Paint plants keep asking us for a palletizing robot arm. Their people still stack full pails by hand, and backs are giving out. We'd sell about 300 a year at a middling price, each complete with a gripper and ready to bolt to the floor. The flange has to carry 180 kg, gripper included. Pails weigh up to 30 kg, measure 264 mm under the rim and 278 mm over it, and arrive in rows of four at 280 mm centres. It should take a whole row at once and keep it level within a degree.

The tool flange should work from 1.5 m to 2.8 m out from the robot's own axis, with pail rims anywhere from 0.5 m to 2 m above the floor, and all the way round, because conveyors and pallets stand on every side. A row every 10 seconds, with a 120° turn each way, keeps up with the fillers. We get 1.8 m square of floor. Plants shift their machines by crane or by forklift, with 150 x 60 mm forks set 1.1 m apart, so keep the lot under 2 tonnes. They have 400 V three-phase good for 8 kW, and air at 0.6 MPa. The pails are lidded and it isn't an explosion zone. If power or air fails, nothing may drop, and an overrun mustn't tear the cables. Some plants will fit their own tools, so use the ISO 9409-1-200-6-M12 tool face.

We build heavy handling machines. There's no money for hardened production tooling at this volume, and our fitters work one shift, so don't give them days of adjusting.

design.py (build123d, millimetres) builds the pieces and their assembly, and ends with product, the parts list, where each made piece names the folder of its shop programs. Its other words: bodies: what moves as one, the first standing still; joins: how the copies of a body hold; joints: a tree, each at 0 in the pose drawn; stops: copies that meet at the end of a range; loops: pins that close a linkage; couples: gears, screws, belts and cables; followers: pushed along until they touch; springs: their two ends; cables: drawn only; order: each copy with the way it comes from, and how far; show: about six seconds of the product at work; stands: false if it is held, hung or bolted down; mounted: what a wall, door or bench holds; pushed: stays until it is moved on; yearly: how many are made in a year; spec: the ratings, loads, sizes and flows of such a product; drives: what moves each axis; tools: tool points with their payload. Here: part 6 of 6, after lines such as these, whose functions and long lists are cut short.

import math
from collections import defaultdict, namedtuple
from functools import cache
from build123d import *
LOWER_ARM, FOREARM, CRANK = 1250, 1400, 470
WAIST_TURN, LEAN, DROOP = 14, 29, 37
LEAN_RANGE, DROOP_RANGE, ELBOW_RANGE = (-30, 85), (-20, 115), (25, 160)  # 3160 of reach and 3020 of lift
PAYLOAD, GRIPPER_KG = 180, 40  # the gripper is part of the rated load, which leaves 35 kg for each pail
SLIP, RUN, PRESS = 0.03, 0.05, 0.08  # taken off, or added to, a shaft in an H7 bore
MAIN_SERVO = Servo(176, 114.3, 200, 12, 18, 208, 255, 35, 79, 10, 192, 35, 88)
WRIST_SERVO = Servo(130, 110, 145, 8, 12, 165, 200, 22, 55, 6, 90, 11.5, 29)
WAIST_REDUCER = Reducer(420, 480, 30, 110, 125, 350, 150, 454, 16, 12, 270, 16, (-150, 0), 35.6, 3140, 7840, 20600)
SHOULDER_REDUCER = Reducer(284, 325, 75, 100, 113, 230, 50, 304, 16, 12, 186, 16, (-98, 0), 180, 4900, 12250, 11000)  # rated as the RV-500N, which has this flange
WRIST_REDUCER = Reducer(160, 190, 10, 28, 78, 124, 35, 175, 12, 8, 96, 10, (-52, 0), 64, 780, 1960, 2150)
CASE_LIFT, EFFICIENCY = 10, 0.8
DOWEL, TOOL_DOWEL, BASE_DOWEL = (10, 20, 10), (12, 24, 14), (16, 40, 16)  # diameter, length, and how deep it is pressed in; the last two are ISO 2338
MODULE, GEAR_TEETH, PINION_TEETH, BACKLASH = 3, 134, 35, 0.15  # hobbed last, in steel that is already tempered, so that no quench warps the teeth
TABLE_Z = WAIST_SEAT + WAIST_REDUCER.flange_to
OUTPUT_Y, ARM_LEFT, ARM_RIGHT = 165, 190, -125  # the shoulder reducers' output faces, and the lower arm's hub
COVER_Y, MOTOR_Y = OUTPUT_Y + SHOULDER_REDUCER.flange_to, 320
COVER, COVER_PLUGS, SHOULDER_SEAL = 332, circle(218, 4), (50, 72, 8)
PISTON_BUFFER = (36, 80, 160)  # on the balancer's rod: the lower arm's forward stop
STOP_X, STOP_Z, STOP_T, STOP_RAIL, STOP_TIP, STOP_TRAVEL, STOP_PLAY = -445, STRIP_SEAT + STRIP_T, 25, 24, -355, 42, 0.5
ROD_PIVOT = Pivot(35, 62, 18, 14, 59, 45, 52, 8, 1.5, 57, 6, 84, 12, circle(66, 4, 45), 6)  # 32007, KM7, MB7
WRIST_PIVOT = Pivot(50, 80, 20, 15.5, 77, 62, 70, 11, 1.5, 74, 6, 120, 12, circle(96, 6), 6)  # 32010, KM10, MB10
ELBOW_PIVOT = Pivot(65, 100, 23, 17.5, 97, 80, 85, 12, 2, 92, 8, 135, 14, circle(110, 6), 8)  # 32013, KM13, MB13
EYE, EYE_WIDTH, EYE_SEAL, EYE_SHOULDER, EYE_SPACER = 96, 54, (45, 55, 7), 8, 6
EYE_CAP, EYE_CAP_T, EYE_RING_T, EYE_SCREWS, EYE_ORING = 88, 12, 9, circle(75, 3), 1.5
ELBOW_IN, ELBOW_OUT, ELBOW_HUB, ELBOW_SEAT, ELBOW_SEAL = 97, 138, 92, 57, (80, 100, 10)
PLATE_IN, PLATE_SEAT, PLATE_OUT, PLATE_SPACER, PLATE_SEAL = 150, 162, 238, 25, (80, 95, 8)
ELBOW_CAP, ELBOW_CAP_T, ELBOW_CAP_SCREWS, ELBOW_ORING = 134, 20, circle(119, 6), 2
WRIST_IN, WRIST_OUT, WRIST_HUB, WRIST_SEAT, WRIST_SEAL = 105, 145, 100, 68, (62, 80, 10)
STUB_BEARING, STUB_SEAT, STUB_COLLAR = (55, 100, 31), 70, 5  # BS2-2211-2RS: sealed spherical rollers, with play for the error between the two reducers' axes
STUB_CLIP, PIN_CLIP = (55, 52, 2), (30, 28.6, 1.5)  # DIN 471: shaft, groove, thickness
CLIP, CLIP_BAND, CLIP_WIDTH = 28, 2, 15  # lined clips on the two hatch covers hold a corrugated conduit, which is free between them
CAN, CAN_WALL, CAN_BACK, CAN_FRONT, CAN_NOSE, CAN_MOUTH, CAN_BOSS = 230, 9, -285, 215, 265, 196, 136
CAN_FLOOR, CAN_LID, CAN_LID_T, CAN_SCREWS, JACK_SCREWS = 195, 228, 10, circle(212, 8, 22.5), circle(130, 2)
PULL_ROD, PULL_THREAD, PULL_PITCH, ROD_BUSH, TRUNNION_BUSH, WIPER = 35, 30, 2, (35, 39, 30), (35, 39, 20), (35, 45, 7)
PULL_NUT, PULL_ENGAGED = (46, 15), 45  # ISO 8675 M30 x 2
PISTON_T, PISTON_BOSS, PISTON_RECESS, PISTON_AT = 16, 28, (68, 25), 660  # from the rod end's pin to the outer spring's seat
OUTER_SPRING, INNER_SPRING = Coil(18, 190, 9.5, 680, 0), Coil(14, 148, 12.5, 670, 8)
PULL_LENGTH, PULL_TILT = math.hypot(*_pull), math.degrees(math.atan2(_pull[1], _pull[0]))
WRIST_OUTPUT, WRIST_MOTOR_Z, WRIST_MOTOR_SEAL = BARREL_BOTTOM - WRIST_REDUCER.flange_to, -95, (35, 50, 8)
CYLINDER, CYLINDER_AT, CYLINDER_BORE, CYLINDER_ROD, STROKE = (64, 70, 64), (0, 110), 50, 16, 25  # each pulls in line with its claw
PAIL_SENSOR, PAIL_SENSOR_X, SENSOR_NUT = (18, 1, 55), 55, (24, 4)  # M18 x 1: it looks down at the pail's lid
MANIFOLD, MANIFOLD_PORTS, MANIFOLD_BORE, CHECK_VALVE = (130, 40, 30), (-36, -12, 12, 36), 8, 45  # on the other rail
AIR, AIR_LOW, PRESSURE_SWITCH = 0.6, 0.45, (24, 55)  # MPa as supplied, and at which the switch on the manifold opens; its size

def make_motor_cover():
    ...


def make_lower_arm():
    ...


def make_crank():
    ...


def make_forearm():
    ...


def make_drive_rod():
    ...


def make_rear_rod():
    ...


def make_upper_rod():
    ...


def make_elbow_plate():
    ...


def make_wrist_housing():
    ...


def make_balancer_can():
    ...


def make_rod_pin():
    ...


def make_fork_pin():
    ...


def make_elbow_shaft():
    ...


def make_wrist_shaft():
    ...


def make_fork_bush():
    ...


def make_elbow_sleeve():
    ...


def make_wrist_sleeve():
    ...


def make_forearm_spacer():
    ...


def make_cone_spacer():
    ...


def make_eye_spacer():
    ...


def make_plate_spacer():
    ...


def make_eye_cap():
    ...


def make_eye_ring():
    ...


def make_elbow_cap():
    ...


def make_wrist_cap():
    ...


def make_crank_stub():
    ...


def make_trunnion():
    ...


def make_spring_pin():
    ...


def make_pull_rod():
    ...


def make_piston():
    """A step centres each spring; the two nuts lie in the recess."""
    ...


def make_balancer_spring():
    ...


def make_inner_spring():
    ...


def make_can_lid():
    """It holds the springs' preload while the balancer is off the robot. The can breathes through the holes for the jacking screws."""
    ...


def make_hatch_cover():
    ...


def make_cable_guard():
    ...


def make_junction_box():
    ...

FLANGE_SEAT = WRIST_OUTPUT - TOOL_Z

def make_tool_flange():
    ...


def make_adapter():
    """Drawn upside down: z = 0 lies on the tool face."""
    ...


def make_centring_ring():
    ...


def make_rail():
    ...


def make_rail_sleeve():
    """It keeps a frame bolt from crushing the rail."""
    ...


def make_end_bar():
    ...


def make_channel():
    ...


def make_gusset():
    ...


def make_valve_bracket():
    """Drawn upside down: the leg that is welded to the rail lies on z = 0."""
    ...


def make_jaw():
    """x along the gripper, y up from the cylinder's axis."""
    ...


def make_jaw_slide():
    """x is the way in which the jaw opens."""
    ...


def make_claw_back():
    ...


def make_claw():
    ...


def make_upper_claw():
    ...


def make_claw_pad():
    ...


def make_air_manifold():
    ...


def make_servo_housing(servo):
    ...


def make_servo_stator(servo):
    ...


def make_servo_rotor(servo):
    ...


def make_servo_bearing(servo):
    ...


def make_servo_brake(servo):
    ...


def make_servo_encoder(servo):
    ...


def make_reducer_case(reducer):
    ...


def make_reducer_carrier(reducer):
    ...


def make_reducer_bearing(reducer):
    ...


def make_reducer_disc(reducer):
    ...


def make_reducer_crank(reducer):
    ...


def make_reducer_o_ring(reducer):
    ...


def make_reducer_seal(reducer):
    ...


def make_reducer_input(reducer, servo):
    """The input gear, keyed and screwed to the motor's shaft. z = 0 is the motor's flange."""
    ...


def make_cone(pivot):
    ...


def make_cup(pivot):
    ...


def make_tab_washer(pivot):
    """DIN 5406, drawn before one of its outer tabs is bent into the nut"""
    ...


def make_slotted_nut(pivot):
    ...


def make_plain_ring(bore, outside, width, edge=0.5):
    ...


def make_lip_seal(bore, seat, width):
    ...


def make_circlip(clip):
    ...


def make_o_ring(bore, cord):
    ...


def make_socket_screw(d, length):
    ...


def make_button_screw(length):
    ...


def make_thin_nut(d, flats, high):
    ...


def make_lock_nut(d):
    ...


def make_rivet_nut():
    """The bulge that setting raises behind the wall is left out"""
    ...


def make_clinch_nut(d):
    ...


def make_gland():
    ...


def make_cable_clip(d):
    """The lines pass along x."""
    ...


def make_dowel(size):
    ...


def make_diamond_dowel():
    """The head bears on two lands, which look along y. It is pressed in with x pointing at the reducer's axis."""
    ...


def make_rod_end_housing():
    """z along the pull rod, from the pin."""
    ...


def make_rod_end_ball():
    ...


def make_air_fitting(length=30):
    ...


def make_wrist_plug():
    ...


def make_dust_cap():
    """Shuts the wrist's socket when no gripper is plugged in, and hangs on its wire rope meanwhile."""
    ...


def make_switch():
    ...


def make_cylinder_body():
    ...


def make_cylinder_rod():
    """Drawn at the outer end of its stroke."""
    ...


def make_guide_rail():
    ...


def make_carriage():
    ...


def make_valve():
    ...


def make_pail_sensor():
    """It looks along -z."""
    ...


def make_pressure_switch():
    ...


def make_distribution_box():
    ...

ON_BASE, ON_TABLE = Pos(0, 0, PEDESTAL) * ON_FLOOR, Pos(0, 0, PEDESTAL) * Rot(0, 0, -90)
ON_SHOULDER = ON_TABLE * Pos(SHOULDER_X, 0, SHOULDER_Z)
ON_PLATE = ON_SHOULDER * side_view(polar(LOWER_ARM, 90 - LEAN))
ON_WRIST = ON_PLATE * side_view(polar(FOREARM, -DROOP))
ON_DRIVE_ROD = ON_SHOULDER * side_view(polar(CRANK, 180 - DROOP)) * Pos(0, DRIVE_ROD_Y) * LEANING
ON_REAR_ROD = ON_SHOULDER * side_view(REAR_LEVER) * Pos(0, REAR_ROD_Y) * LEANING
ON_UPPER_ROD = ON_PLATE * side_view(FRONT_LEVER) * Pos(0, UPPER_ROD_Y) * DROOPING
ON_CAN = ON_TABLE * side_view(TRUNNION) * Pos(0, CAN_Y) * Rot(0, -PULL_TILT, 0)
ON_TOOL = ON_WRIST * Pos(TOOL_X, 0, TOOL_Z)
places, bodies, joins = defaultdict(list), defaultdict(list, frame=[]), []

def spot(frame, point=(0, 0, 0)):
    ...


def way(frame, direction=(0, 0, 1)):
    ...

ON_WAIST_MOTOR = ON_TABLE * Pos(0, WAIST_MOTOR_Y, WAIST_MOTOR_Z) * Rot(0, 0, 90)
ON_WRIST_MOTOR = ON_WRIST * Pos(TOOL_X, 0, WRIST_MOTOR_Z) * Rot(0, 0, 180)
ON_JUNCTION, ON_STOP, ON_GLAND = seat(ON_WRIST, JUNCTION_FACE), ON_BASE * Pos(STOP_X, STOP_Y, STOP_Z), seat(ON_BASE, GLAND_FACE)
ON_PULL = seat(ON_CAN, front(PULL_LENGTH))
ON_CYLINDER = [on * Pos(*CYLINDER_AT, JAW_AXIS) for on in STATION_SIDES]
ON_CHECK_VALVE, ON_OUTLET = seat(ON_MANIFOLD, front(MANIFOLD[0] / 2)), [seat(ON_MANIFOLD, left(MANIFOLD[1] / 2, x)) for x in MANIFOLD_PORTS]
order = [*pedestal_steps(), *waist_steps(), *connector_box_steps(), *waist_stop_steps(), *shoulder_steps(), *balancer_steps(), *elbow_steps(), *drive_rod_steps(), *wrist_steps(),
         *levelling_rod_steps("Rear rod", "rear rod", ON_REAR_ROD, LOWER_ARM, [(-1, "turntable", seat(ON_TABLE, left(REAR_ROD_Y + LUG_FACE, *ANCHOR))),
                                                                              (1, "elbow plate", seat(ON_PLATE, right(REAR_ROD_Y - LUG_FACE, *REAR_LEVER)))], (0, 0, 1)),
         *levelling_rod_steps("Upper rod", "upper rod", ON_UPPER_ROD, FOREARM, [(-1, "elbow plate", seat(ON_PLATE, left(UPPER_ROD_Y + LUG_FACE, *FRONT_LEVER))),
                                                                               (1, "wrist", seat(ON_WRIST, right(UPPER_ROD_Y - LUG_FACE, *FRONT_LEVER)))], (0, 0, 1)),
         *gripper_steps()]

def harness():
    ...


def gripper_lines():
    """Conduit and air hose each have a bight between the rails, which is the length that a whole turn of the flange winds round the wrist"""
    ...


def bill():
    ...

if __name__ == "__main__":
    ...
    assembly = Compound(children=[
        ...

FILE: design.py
        *[at * piece for piece in [make_button_screw(16)] for at in places["Button screw M6x16"]],  # Button screw M6x16
        *[at * piece for piece in [make_switch()] for at in places["Zone switch"]],  # Zone switch
        *[at * piece for piece in [make_socket_screw(3, 16)] for at in places["Screw M3x16"]],  # Screw M3x16
        *[at * piece for piece in [make_socket_screw(5, 35)] for at in places["Screw M5x35"]],  # Screw M5x35
        *[at * piece for piece in [make_gland()] for at in places["Gland"]],  # Gland
        *[at * piece for piece in [make_crank()] for at in places["Crank"]],  # Crank
        *[at * piece for piece in [make_crank_stub()] for at in places["Crank stub"]],  # Crank stub
        *[at * piece for piece in [make_plain_ring(STUB_BEARING[0], 77.5, STUB_BEARING[2])] for at in places["Stub bearing inner ring"]],  # Stub bearing inner ring
        *[at * piece for piece in [make_plain_ring(77.56, *STUB_BEARING[1:])] for at in places["Stub bearing outer ring"]],  # Stub bearing outer ring
        *[at * piece for piece in [make_circlip(STUB_CLIP)] for at in places["Stub circlip"]],  # Stub circlip
        *[at * piece for piece in [make_lower_arm()] for at in places["Lower arm"]],  # Lower arm
        *[at * piece for piece in [make_reducer_case(SHOULDER_REDUCER)] for at in places["Shoulder reducer case"]],  # Shoulder reducer case
        *[at * piece for piece in [make_reducer_seal(SHOULDER_REDUCER)] for at in places["Shoulder reducer output seal"]],  # Shoulder reducer output seal
        *[at * piece for piece in [make_reducer_o_ring(SHOULDER_REDUCER)] for at in places["Shoulder reducer O-ring"]],  # Shoulder reducer O-ring
        *[at * piece for piece in [make_reducer_carrier(SHOULDER_REDUCER)] for at in places["Shoulder reducer carrier"]],  # Shoulder reducer carrier
        *[at * piece for piece in [make_reducer_bearing(SHOULDER_REDUCER)] for at in places["Shoulder reducer main bearing"]],  # Shoulder reducer main bearing
        *[at * piece for piece in [make_reducer_disc(SHOULDER_REDUCER)] for at in places["Shoulder reducer disc"]],  # Shoulder reducer disc
        *[at * piece for piece in [make_reducer_crank(SHOULDER_REDUCER)] for at in places["Shoulder reducer crankshaft"]],  # Shoulder reducer crankshaft
        *[at * piece for piece in [make_socket_screw(16, 120)] for at in places["Screw M16x120"]],  # Screw M16x120
        *[at * piece for piece in [make_motor_cover()] for at in places["Motor cover"]],  # Motor cover
        *[at * piece for piece in [make_socket_screw(12, 65)] for at in places["Screw M12x65"]],  # Screw M12x65
        *[at * piece for piece in [make_lip_seal(*SHOULDER_SEAL)] for at in places["Shoulder input seal"]],  # Shoulder input seal
        *[at * piece for piece in [make_reducer_input(SHOULDER_REDUCER, MAIN_SERVO)] for at in places["Shoulder reducer input"]],  # Shoulder reducer input
        *[at * piece for piece in [make_cable_guard()] for at in places["Cable guard"]],  # Cable guard
        *[at * piece for piece in [make_hatch_cover()] for at in places["Hatch cover"]],  # Hatch cover
        *[at * piece for piece in [make_cable_clip(CLIP)] for at in places["Cable clip"]],  # Cable clip
        *[at * piece for piece in [make_pull_rod()] for at in places["Pull rod"]],  # Pull rod
        *[at * piece for piece in [make_piston()] for at in places["Piston"]],  # Piston
        *[at * piece for piece in [make_plain_ring(*PISTON_BUFFER, 2)] for at in places["Piston buffer"]],  # Piston buffer
        *[at * piece for piece in [make_thin_nut(PULL_THREAD, *PULL_NUT)] for at in places["Pull rod nut"]],  # Pull rod nut
        *[at * piece for piece in [make_inner_spring()] for at in places["Inner spring"]],  # Inner spring
        *[at * piece for piece in [make_balancer_spring()] for at in places["Balancer spring"]],  # Balancer spring
        *[at * piece for piece in [make_balancer_can()] for at in places["Balancer can"]],  # Balancer can
        *[at * piece for piece in [make_plain_ring(ROD_BUSH[0] + PRESS, ROD_BUSH[1] + PRESS, ROD_BUSH[2])] for at in places["Rod bush"]],  # Rod bush
        *[at * piece for piece in [make_lip_seal(*WIPER)] for at in places["Wiper"]],  # Wiper
        *[at * piece for piece in [make_plain_ring(TRUNNION_BUSH[0] + PRESS, TRUNNION_BUSH[1] + PRESS, TRUNNION_BUSH[2])] for at in places["Trunnion bush"]],  # Trunnion bush
        *[at * piece for piece in [make_rod_end_housing()] for at in places["Rod end"]],  # Rod end
        *[at * piece for piece in [make_rod_end_ball()] for at in places["Rod end ball"]],  # Rod end ball
        *[at * piece for piece in [make_can_lid()] for at in places["Can lid"]],  # Can lid
        *[at * piece for piece in [make_trunnion()] for at in places["Trunnion"]],  # Trunnion
        *[at * piece for piece in [make_socket_screw(6, 16)] for at in places["Screw M6x16"]],  # Screw M6x16
        *[at * piece for piece in [make_spring_pin()] for at in places["Spring pin"]],  # Spring pin
        *[at * piece for piece in [make_circlip(PIN_CLIP)] for at in places["Pin circlip"]],  # Pin circlip
        *[at * piece for piece in [make_forearm()] for at in places["Forearm"]],  # Forearm
        *[at * piece for piece in [make_cone(ELBOW_PIVOT)] for at in places["Elbow bearing cone"]],  # Elbow bearing cone
        *[at * piece for piece in [make_cup(ELBOW_PIVOT)] for at in places["Elbow bearing cup"]],  # Elbow bearing cup
        *[at * piece for piece in [make_lip_seal(*ELBOW_SEAL)] for at in places["Elbow seal"]],  # Elbow seal
        *[at * piece for piece in [make_cone(WRIST_PIVOT)] for at in places["Wrist bearing cone"]],  # Wrist bearing cone
        *[at * piece for piece in [make_cup(WRIST_PIVOT)] for at in places["Wrist bearing cup"]],  # Wrist bearing cup
        *[at * piece for piece in [make_lip_seal(*WRIST_SEAL)] for at in places["Wrist seal"]],  # Wrist seal
        *[at * piece for piece in [make_elbow_plate()] for at in places["Elbow plate"]],  # Elbow plate
        *[at * piece for piece in [make_lip_seal(*PLATE_SEAL)] for at in places["Plate seal"]],  # Plate seal
        *[at * piece for piece in [make_elbow_shaft()] for at in places["Elbow shaft"]],  # Elbow shaft
        *[at * piece for piece in [make_socket_screw(8, 20)] for at in places["Screw M8x20"]],  # Screw M8x20
        *[at * piece for piece in [make_elbow_sleeve()] for at in places["Elbow sleeve"]],  # Elbow sleeve
        *[at * piece for piece in [make_plate_spacer()] for at in places["Plate spacer"]],  # Plate spacer
        *[at * piece for piece in [make_forearm_spacer()] for at in places["Forearm spacer"]],  # Forearm spacer
        *[at * piece for piece in [make_cone_spacer()] for at in places["Cone spacer"]],  # Cone spacer
        *[at * piece for piece in [make_tab_washer(ELBOW_PIVOT)] for at in places["Elbow tab washer"]],  # Elbow tab washer
        *[at * piece for piece in [make_slotted_nut(ELBOW_PIVOT)] for at in places["Elbow nut"]],  # Elbow nut
        *[at * piece for piece in [make_o_ring(ELBOW_PIVOT.outside, ELBOW_ORING)] for at in places["Elbow O-ring"]],  # Elbow O-ring
        *[at * piece for piece in [make_elbow_cap()] for at in places["Elbow cap"]],  # Elbow cap
        *[at * piece for piece in [make_drive_rod()] for at in places["Drive rod"]],  # Drive rod
        *[at * piece for piece in [make_lip_seal(*EYE_SEAL)] for at in places["Eye seal"]],  # Eye seal
        *[at * piece for piece in [make_cone(ROD_PIVOT)] for at in places["Eye bearing cone"]],  # Eye bearing cone
        *[at * piece for piece in [make_cup(ROD_PIVOT)] for at in places["Eye bearing cup"]],  # Eye bearing cup
        *[at * piece for piece in [make_eye_spacer()] for at in places["Eye spacer"]],  # Eye spacer
        *[at * piece for piece in [make_o_ring(ROD_PIVOT.outside, EYE_ORING)] for at in places["Eye O-ring"]],  # Eye O-ring
        *[at * piece for piece in [make_eye_ring()] for at in places["Eye ring"]],  # Eye ring
        *[at * piece for piece in [make_socket_screw(5, 12)] for at in places["Screw M5x12"]],  # Screw M5x12
        *[at * piece for piece in [make_fork_pin()] for at in places["Fork pin"]],  # Fork pin
        *[at * piece for piece in [make_fork_bush()] for at in places["Fork bush"]],  # Fork bush
        *[at * piece for piece in [make_tab_washer(ROD_PIVOT)] for at in places["Eye tab washer"]],  # Eye tab washer
        *[at * piece for piece in [make_slotted_nut(ROD_PIVOT)] for at in places["Eye nut"]],  # Eye nut
        *[at * piece for piece in [make_wrist_housing()] for at in places["Wrist housing"]],  # Wrist housing
        *[at * piece for piece in [make_lip_seal(*WRIST_MOTOR_SEAL)] for at in places["Wrist input seal"]],  # Wrist input seal
        *[at * piece for piece in [make_reducer_case(WRIST_REDUCER)] for at in places["Wrist reducer case"]],  # Wrist reducer case
        *[at * piece for piece in [make_reducer_seal(WRIST_REDUCER)] for at in places["Wrist reducer output seal"]],  # Wrist reducer output seal
        *[at * piece for piece in [make_reducer_o_ring(WRIST_REDUCER)] for at in places["Wrist reducer O-ring"]],  # Wrist reducer O-ring
        *[at * piece for piece in [make_reducer_carrier(WRIST_REDUCER)] for at in places["Wrist reducer carrier"]],  # Wrist reducer carrier
        *[at * piece for piece in [make_reducer_bearing(WRIST_REDUCER)] for at in places["Wrist reducer main bearing"]],  # Wrist reducer main bearing
        *[at * piece for piece in [make_reducer_disc(WRIST_REDUCER)] for at in places["Wrist reducer disc"]],  # Wrist reducer disc
        *[at * piece for piece in [make_reducer_crank(WRIST_REDUCER)] for at in places["Wrist reducer crankshaft"]],  # Wrist reducer crankshaft
        *[at * piece for piece in [make_tool_flange()] for at in places["Tool flange"]],  # Tool flange
        *[at * piece for piece in [make_socket_screw(10, 35)] for at in places["Screw M10x35"]],  # Screw M10x35
        *[at * piece for piece in [make_servo_housing(WRIST_SERVO)] for at in places["Wrist motor housing"]],  # Wrist motor housing
        *[at * piece for piece in [make_servo_stator(WRIST_SERVO)] for at in places["Wrist motor stator"]],  # Wrist motor stator
        *[at * piece for piece in [make_servo_brake(WRIST_SERVO)] for at in places["Wrist motor brake"]],  # Wrist motor brake
        *[at * piece for piece in [make_servo_encoder(WRIST_SERVO)] for at in places["Wrist motor encoder"]],  # Wrist motor encoder
        *[at * piece for piece in [make_servo_bearing(WRIST_SERVO)] for at in places["Wrist motor bearing"]],  # Wrist motor bearing
        *[at * piece for piece in [make_servo_rotor(WRIST_SERVO)] for at in places["Wrist motor rotor"]],  # Wrist motor rotor
        *[at * piece for piece in [make_reducer_input(WRIST_REDUCER, WRIST_SERVO)] for at in places["Wrist reducer input"]],  # Wrist reducer input
        *[at * piece for piece in [make_socket_screw(8, 25)] for at in places["Screw M8x25"]],  # Screw M8x25
        *[at * piece for piece in [make_junction_box()] for at in places["Junction box"]],  # Junction box
        *[at * piece for piece in [make_wrist_plug()] for at in places["Wrist plug"]],  # Wrist plug
        *[at * piece for piece in [make_dust_cap()] for at in places["Dust cap"]],  # Dust cap
        *[at * piece for piece in [make_wrist_shaft()] for at in places["Wrist shaft"]],  # Wrist shaft
        *[at * piece for piece in [make_wrist_sleeve()] for at in places["Wrist sleeve"]],  # Wrist sleeve
        *[at * piece for piece in [make_tab_washer(WRIST_PIVOT)] for at in places["Wrist tab washer"]],  # Wrist tab washer
        *[at * piece for piece in [make_slotted_nut(WRIST_PIVOT)] for at in places["Wrist nut"]],  # Wrist nut
        *[at * piece for piece in [make_wrist_cap()] for at in places["Wrist cap"]],  # Wrist cap
        *[at * piece for piece in [make_rear_rod()] for at in places["Rear rod"]],  # Rear rod
        *[at * piece for piece in [make_rod_pin()] for at in places["Rod pin"]],  # Rod pin
        *[at * piece for piece in [make_eye_cap()] for at in places["Eye cap"]],  # Eye cap
        *[at * piece for piece in [make_socket_screw(5, 16)] for at in places["Screw M5x16"]],  # Screw M5x16
        *[at * piece for piece in [make_upper_rod()] for at in places["Upper rod"]],  # Upper rod
        *[at * piece for piece in [make_rail()] for at in places["Rail"]],  # Rail
        *[at * piece for piece in [make_end_bar()] for at in places["End bar"]],  # End bar
        *[at * piece for piece in [make_channel()] for at in places["Channel"]],  # Channel
        *[at * piece for piece in [make_gusset()] for at in places["Gusset"]],  # Gusset
        *[at * piece for piece in [make_valve_bracket()] for at in places["Valve bracket"]],  # Valve bracket
        *[at * piece for piece in [make_jaw()] for at in places["Jaw"]],  # Jaw
        *[at * piece for piece in [make_claw_pad()] for at in places["Claw pad"]],  # Claw pad
        *[at * piece for piece in [make_claw_back()] for at in places["Claw back"]],  # Claw back
        *[at * piece for piece in [make_jaw_slide()] for at in places["Jaw slide"]],  # Jaw slide

        *[at * piece for piece in [make_carriage()] for at in places["Carriage"]],  # Carriage
        *[at * piece for piece in [make_guide_rail()] for at in places["Guide rail"]],  # Guide rail
        *[at * piece for piece in [make_claw()] for at in places["Claw"]],  # Claw
        *[at * piece for piece in [make_upper_claw()] for at in places["Upper claw"]],  # Upper claw
        *[at * piece for piece in [make_socket_screw(5, 25)] for at in places["Screw M5x25"]],  # Screw M5x25
        *[at * piece for piece in [make_clinch_nut(5)] for at in places["Clinch nut M5"]],  # Clinch nut M5
        *[at * piece for piece in [make_clinch_nut(6)] for at in places["Clinch nut M6"]],  # Clinch nut M6
        *[at * piece for piece in [make_pail_sensor()] for at in places["Pail sensor"]],  # Pail sensor
        *[at * piece for piece in [make_thin_nut(PAIL_SENSOR[0], *SENSOR_NUT)] for at in places["Sensor nut"]],  # Sensor nut
        *[at * piece for piece in [make_cylinder_body()] for at in places["Cylinder body"]],  # Cylinder body
        *[at * piece for piece in [make_cylinder_rod()] for at in places["Cylinder rod"]],  # Cylinder rod
        *[at * piece for piece in [make_socket_screw(10, 30)] for at in places["Screw M10x30"]],  # Screw M10x30
        *[at * piece for piece in [make_socket_screw(6, 80)] for at in places["Screw M6x80"]],  # Screw M6x80
        *[at * piece for piece in [make_socket_screw(5, 30)] for at in places["Screw M5x30"]],  # Screw M5x30
        *[at * piece for piece in [make_socket_screw(5, 20)] for at in places["Screw M5x20"]],  # Screw M5x20
        *[at * piece for piece in [make_valve()] for at in places["Valve"]],  # Valve
        *[at * piece for piece in [make_socket_screw(4, 30)] for at in places["Screw M4x30"]],  # Screw M4x30
        *[at * piece for piece in [make_lock_nut(4)] for at in places["Lock nut M4"]],  # Lock nut M4
        *[at * piece for piece in [make_rivet_nut()] for at in places["Rivet nut"]],  # Rivet nut
        *[at * piece for piece in [make_air_manifold()] for at in places["Air manifold"]],  # Air manifold
        *[at * piece for piece in [make_air_fitting(CHECK_VALVE)] for at in places["Check valve"]],  # Check valve
        *[at * piece for piece in [make_pressure_switch()] for at in places["Pressure switch"]],  # Pressure switch
        *[at * piece for piece in [make_distribution_box()] for at in places["Distribution box"]],  # Distribution box
        *[at * piece for piece in [make_socket_screw(4, 40)] for at in places["Screw M4x40"]],  # Screw M4x40
        *[at * piece for piece in [make_diamond_dowel()] for at in places["Dowel"]],  # Dowel
        *[at * piece for piece in [make_dowel(TOOL_DOWEL)] for at in places["Tool dowel"]],  # Tool dowel
        *[at * piece for piece in [make_adapter()] for at in places["Adapter"]],  # Adapter
        *[at * piece for piece in [make_centring_ring()] for at in places["Centring ring"]],  # Centring ring
        *[at * piece for piece in [make_rail_sleeve()] for at in places["Rail sleeve"]],  # Rail sleeve
        *[at * piece for piece in [make_plain_ring(10.5, 20, 2, 0)] for at in places["Washer M10"]],  # Washer M10
        *[at * piece for piece in [make_socket_screw(10, 75)] for at in places["Screw M10x75"]],  # Screw M10x75
    ])


def hinge(name, on, moves, frame, axis=(0, 1, 0), point=(0, 0, 0), **more):
    return {"name": name, "type": "hinge", "on": on, "moves": moves, "at": spot(frame, point), "axis": way(frame, axis), **more}


def pinned(a, b, frame, point):
    return {"between": [a, b], "at": spot(frame, point), "axis": way(frame, (0, 1, 0))}


def drive(joint, size, number, servo, reducer, speed, gears=1):
    """The controller holds the torque to what the weaker of motor and reducer bears."""
    gain = reducer.ratio * gears * EFFICIENCY
    return {"joint": joint, "by": [f"{size} motor stator-{number}", f"{size} motor rotor-{number}"], "rated": min(round(servo.torque * gain), reducer.torque),
            "peak": min(round(servo.peak * gain), reducer.peak), "speed": speed, "brake": True}


def geared(follows, joint, ratio, size, number):
    return {"follows": follows, "drive": joint, "ratio": ratio, "between": [f"{size} reducer input-{number}", f"{size} reducer carrier-{number}"], "unit": True}


UPWARD, JAWS = (0, 0, 1), [f"jaw {k}" for k in range(1, len(ON_CYLINDER) + 1)]
GRIP = round(AIR * math.pi / 4 * (CYLINDER_BORE ** 2 - CYLINDER_ROD ** 2))
OPEN_DROOP, OPEN_LEAN = 90 + (sum(LEAN_RANGE) - sum(ELBOW_RANGE)) / 2, (sum(DROOP_RANGE) + sum(ELBOW_RANGE)) / 2 - 90

product = {
    "name": "Four-axis palletizing robot, 180 kg, with pedestal and pail gripper",
    "yearly": 300,
    "pieces": bill(),
    # The reducers' discs and crankshafts are listed with their carriers
    "bodies": dict(bodies),
    "joins": joins,
    "joints": [
        hinge("waist", "frame", "turntable", ON_TABLE, UPWARD, (0, 0, TABLE_Z), range=[WAIST_TURN - 180, WAIST_TURN + 180]),
        # Shoulder and crank limit each other: the controller keeps the angle between the arms within ELBOW_RANGE, and the tool off floor and pedestal.
        # "after" is no lock, but a place of the other axis from which the whole range is open
        hinge("shoulder", "turntable", "lower arm", ON_SHOULDER, point=(0, OUTPUT_Y, 0), range=[a - LEAN for a in LEAN_RANGE], after={"crank": OPEN_DROOP - DROOP}),
        hinge("crank", "turntable", "crank", ON_SHOULDER, point=(0, -OUTPUT_Y, 0), range=[a - DROOP for a in DROOP_RANGE], after={"shoulder": OPEN_LEAN - LEAN}),
        hinge("flange", "wrist", "tool", ON_TOOL, UPWARD, (0, 0, FLANGE_SEAT), range=[-360, 360]),
        hinge("elbow", "lower arm", "forearm", ON_PLATE), hinge("wrist pivot", "forearm", "wrist", ON_WRIST),
        hinge("plate pivot", "lower arm", "elbow plate", ON_PLATE, point=(0, PLATE_SEAT, 0)), hinge("drive rod foot", "crank", "drive rod", ON_DRIVE_ROD),
        hinge("rear rod foot", "turntable", "rear rod", ON_REAR_ROD), hinge("upper rod foot", "elbow plate", "upper rod", ON_UPPER_ROD),
        hinge("trunnions", "turntable", "balancer", ON_CAN),
        {"name": "stop slide", "type": "slide", "on": "frame", "moves": "stop slide", "at": spot(ON_STOP), "axis": way(ON_STOP, (0, 1, 0)), "range": [-STOP_TRAVEL, STOP_TRAVEL]},
        {"name": "balancer stroke", "type": "slide", "on": "balancer", "moves": "pull rod", "at": spot(ON_CAN, (CAN_FRONT, 0, 0)), "axis": way(ON_PULL)},
        hinge("centre gear", "turntable", "centre gear", ON_TABLE, UPWARD, (0, 0, TABLE_Z)), hinge("waist rotor", "turntable", "waist rotor", ON_WAIST_MOTOR, UPWARD),
        hinge("shoulder rotor", "turntable", "shoulder rotor", ON_SHOULDER, point=(0, MOTOR_Y, 0)), hinge("crank rotor", "turntable", "crank rotor", ON_SHOULDER, point=(0, -MOTOR_Y, 0)),
        hinge("wrist rotor", "wrist", "wrist rotor", ON_WRIST_MOTOR, UPWARD),
        *[{"name": jaw, "type": "slide", "on": "tool", "moves": jaw, "at": spot(on), "axis": way(on, (0, -1, 0)), "range": [0, STROKE]} for jaw, on in zip(JAWS, ON_CYLINDER)]],
    "stops": [{"joint": jaw, "at": at, "between": [f"Cylinder rod-{k}", f"Cylinder body-{k}"]} for k, jaw in enumerate(JAWS, 1) for at in (0, STROKE)]
    + [{"joint": "stop slide", "at": at, "between": [f"Thrust plate-{k}", "Base-1"]} for k, at in ((1, -STOP_TRAVEL), (3, STOP_TRAVEL))],
    "followers": [{"joint": "stop slide", "between": ["Stop slide-1", "Stop dog-1"], "pushed": True}],
    "loops": [pinned("drive rod", "forearm", ON_DRIVE_ROD, (LOWER_ARM, 0, 0)), pinned("rear rod", "elbow plate", ON_REAR_ROD, (LOWER_ARM, 0, 0)),
              pinned("upper rod", "wrist", ON_UPPER_ROD, (FOREARM, 0, 0)), pinned("pull rod", "lower arm", ON_CAN, (PULL_LENGTH, 0, 0))],
    "couples": [geared("centre gear", "waist", WAIST_REDUCER.ratio, "Waist", 1),
                {"follows": "waist rotor", "drive": "centre gear", "ratio": -GEAR_TEETH / PINION_TEETH, "between": ["Pinion-1", "Centre gear-1"]},
                geared("shoulder rotor", "shoulder", SHOULDER_REDUCER.ratio, "Shoulder", 1), geared("crank rotor", "crank", SHOULDER_REDUCER.ratio, "Shoulder", 2),
                geared("wrist rotor", "flange", WRIST_REDUCER.ratio, "Wrist", 1)],
    "springs": [{"copy": copy, "from": ["pull rod", spot(ON_PULL, (0, 0, coil.seat - PISTON_AT))], "to": ["balancer", spot(ON_CAN, (CAN_FLOOR, 0, 0))]}
                for copy, coil in (("Balancer spring-1", OUTER_SPRING), ("Inner spring-1", INNER_SPRING))],
    # The parallelograms take the load's moment to the turntable. At full load the shoulder has 5.1 kN m at most, of which the balancer leaves 2.2, and the crank 3.3.
    # Both to full speed in 0.6 s takes 4.2 more of each: 52 N m at the crank's motor, whose back-EMF is 300 V at that speed. The brakes hold 7.9 kN m.
    # A safety function in the waist's drive holds it to 100 degrees a second, and cuts its torque as soon as the waist lags, to spare the end stop.
    "drives": [drive("waist", "Main", 1, MAIN_SERVO, WAIST_REDUCER, 100, GEAR_TEETH / PINION_TEETH), drive("shoulder", "Main", 2, MAIN_SERVO, SHOULDER_REDUCER, 100),
               drive("crank", "Main", 3, MAIN_SERVO, SHOULDER_REDUCER, 110), drive("flange", "Wrist", 1, WRIST_SERVO, WRIST_REDUCER, 280),
               *[{"joint": jaw, "by": [f"Cylinder body-{k}", f"Cylinder rod-{k}"], "rated": GRIP, "peak": GRIP, "speed": 150} for k, jaw in enumerate(JAWS, 1)]],
    "tools": [{"on": "Tool flange-1", "at": spot(ON_TOOL), "payload_kg": PAYLOAD - GRIPPER_KG}],
    # Supply, by the two floor cables to the connectors on the base, from a cabinet that is left out and has a breaker or fuse for each rail:
    #   400 V three-phase from four servo drives: waist, shoulder and crank motors 24 A each and 60 A for a second (4 x 4 mm2), wrist motor 14 A peak (4 x 1.5 mm2), by the power connector.
    #   Earth: a core of each motor cable, a wire each from the power connector to base, connector plate and turntable, and on from there to lower arm, forearm and wrist.
    #   24 V, 5 A for the four brakes, each by two cores of its motor cable and its own drive's brake output, so that a drive that trips drops its brake.
    #   The stop button and the gate of the cell's fence cut the drives' torque and this rail by the safety relay. Behind a key switch the cabinet has a
    #   hold-to-run button for each brake, which opens that one alone without drive power.
    #   5 V, 1 A from the drives: the four encoders with their thermistors, by the signal connector; the fused cell of the battery board backs them with 3.1 V.
    #   24 V, 2 A from the I/O board: the zone switch, which sees the cam strip when the waist is over 133 degrees from ahead, and by the user cable, wrist plug
    #   and distribution box (17 of its 18 ports, by IO-Link) the four valves, each cylinder's reed switches for open and shut, the four pail sensors and the pressure switch.
    #   The signal connector has 24 poles for the encoders, 3 for the zone switch and 14 for the user cable.
    #   Air at 0.6 MPa: from the connector plate through the arm to the check valve and manifold, by the red hoses to the valves, and by the blue hoses to the cylinders.
    #   A valve without current shuts its jaws, and the check valve keeps them shut if the air fails. A pail in a full swing needs 0.17 MPa, or 0.32 if the flange starts to turn too.
    #   The robot lifts only with each pail seen, its jaws shut and 0.45 MPa behind the check valve, stops if one of these is lost, and leaves a stack only with all jaws open.
    "cables": harness() + gripper_lines(),
    # The harness goes in before the cable clamp, the hatch covers and the connector plate are closed, and the gear rooms are filled before their plugs go in
    "order": order,
    "show": [{"move": {"shoulder": 10, "crank": 4}, "seconds": 0.8}, {"move": {jaw: STROKE for jaw in JAWS}, "seconds": 0.4},
             {"move": {"shoulder": -22, "crank": -35}, "seconds": 1}, {"move": {"waist": 110, "flange": -90}, "seconds": 1.9},
             {"move": {"shoulder": 28, "crank": 8}, "seconds": 1}, {"move": {jaw: 0 for jaw in JAWS}, "seconds": 0.4},
             {"move": {"shoulder": -10, "crank": -25}, "seconds": 0.8}, {"move": {"waist": 0, "flange": 0, "shoulder": 0, "crank": 0}, "seconds": 1.9}],
    "stands": False,
    "mounted": [f"Foot pad-{k}" for k in (1, 2, 3, 4)],  # each by two M20 anchors, which belong to the floor
    "spec": {"grams": 1600000, "volts": 400, "watts": 8000, "loads": [{"on": "Tool flange-1", "newtons": round(9.81 * PAYLOAD), "way": [0, 0, -1], "at": spot(ON_TOOL)}],
             "flows": [{"of": "air", "bar": 10 * AIR, "in": spot(ON_CHECK_VALVE, (0, 0, CHECK_VALVE - 2)), "out": spot(on, (0, 0, 28)), "bore": 6} for on in ON_OUTLET]},
}
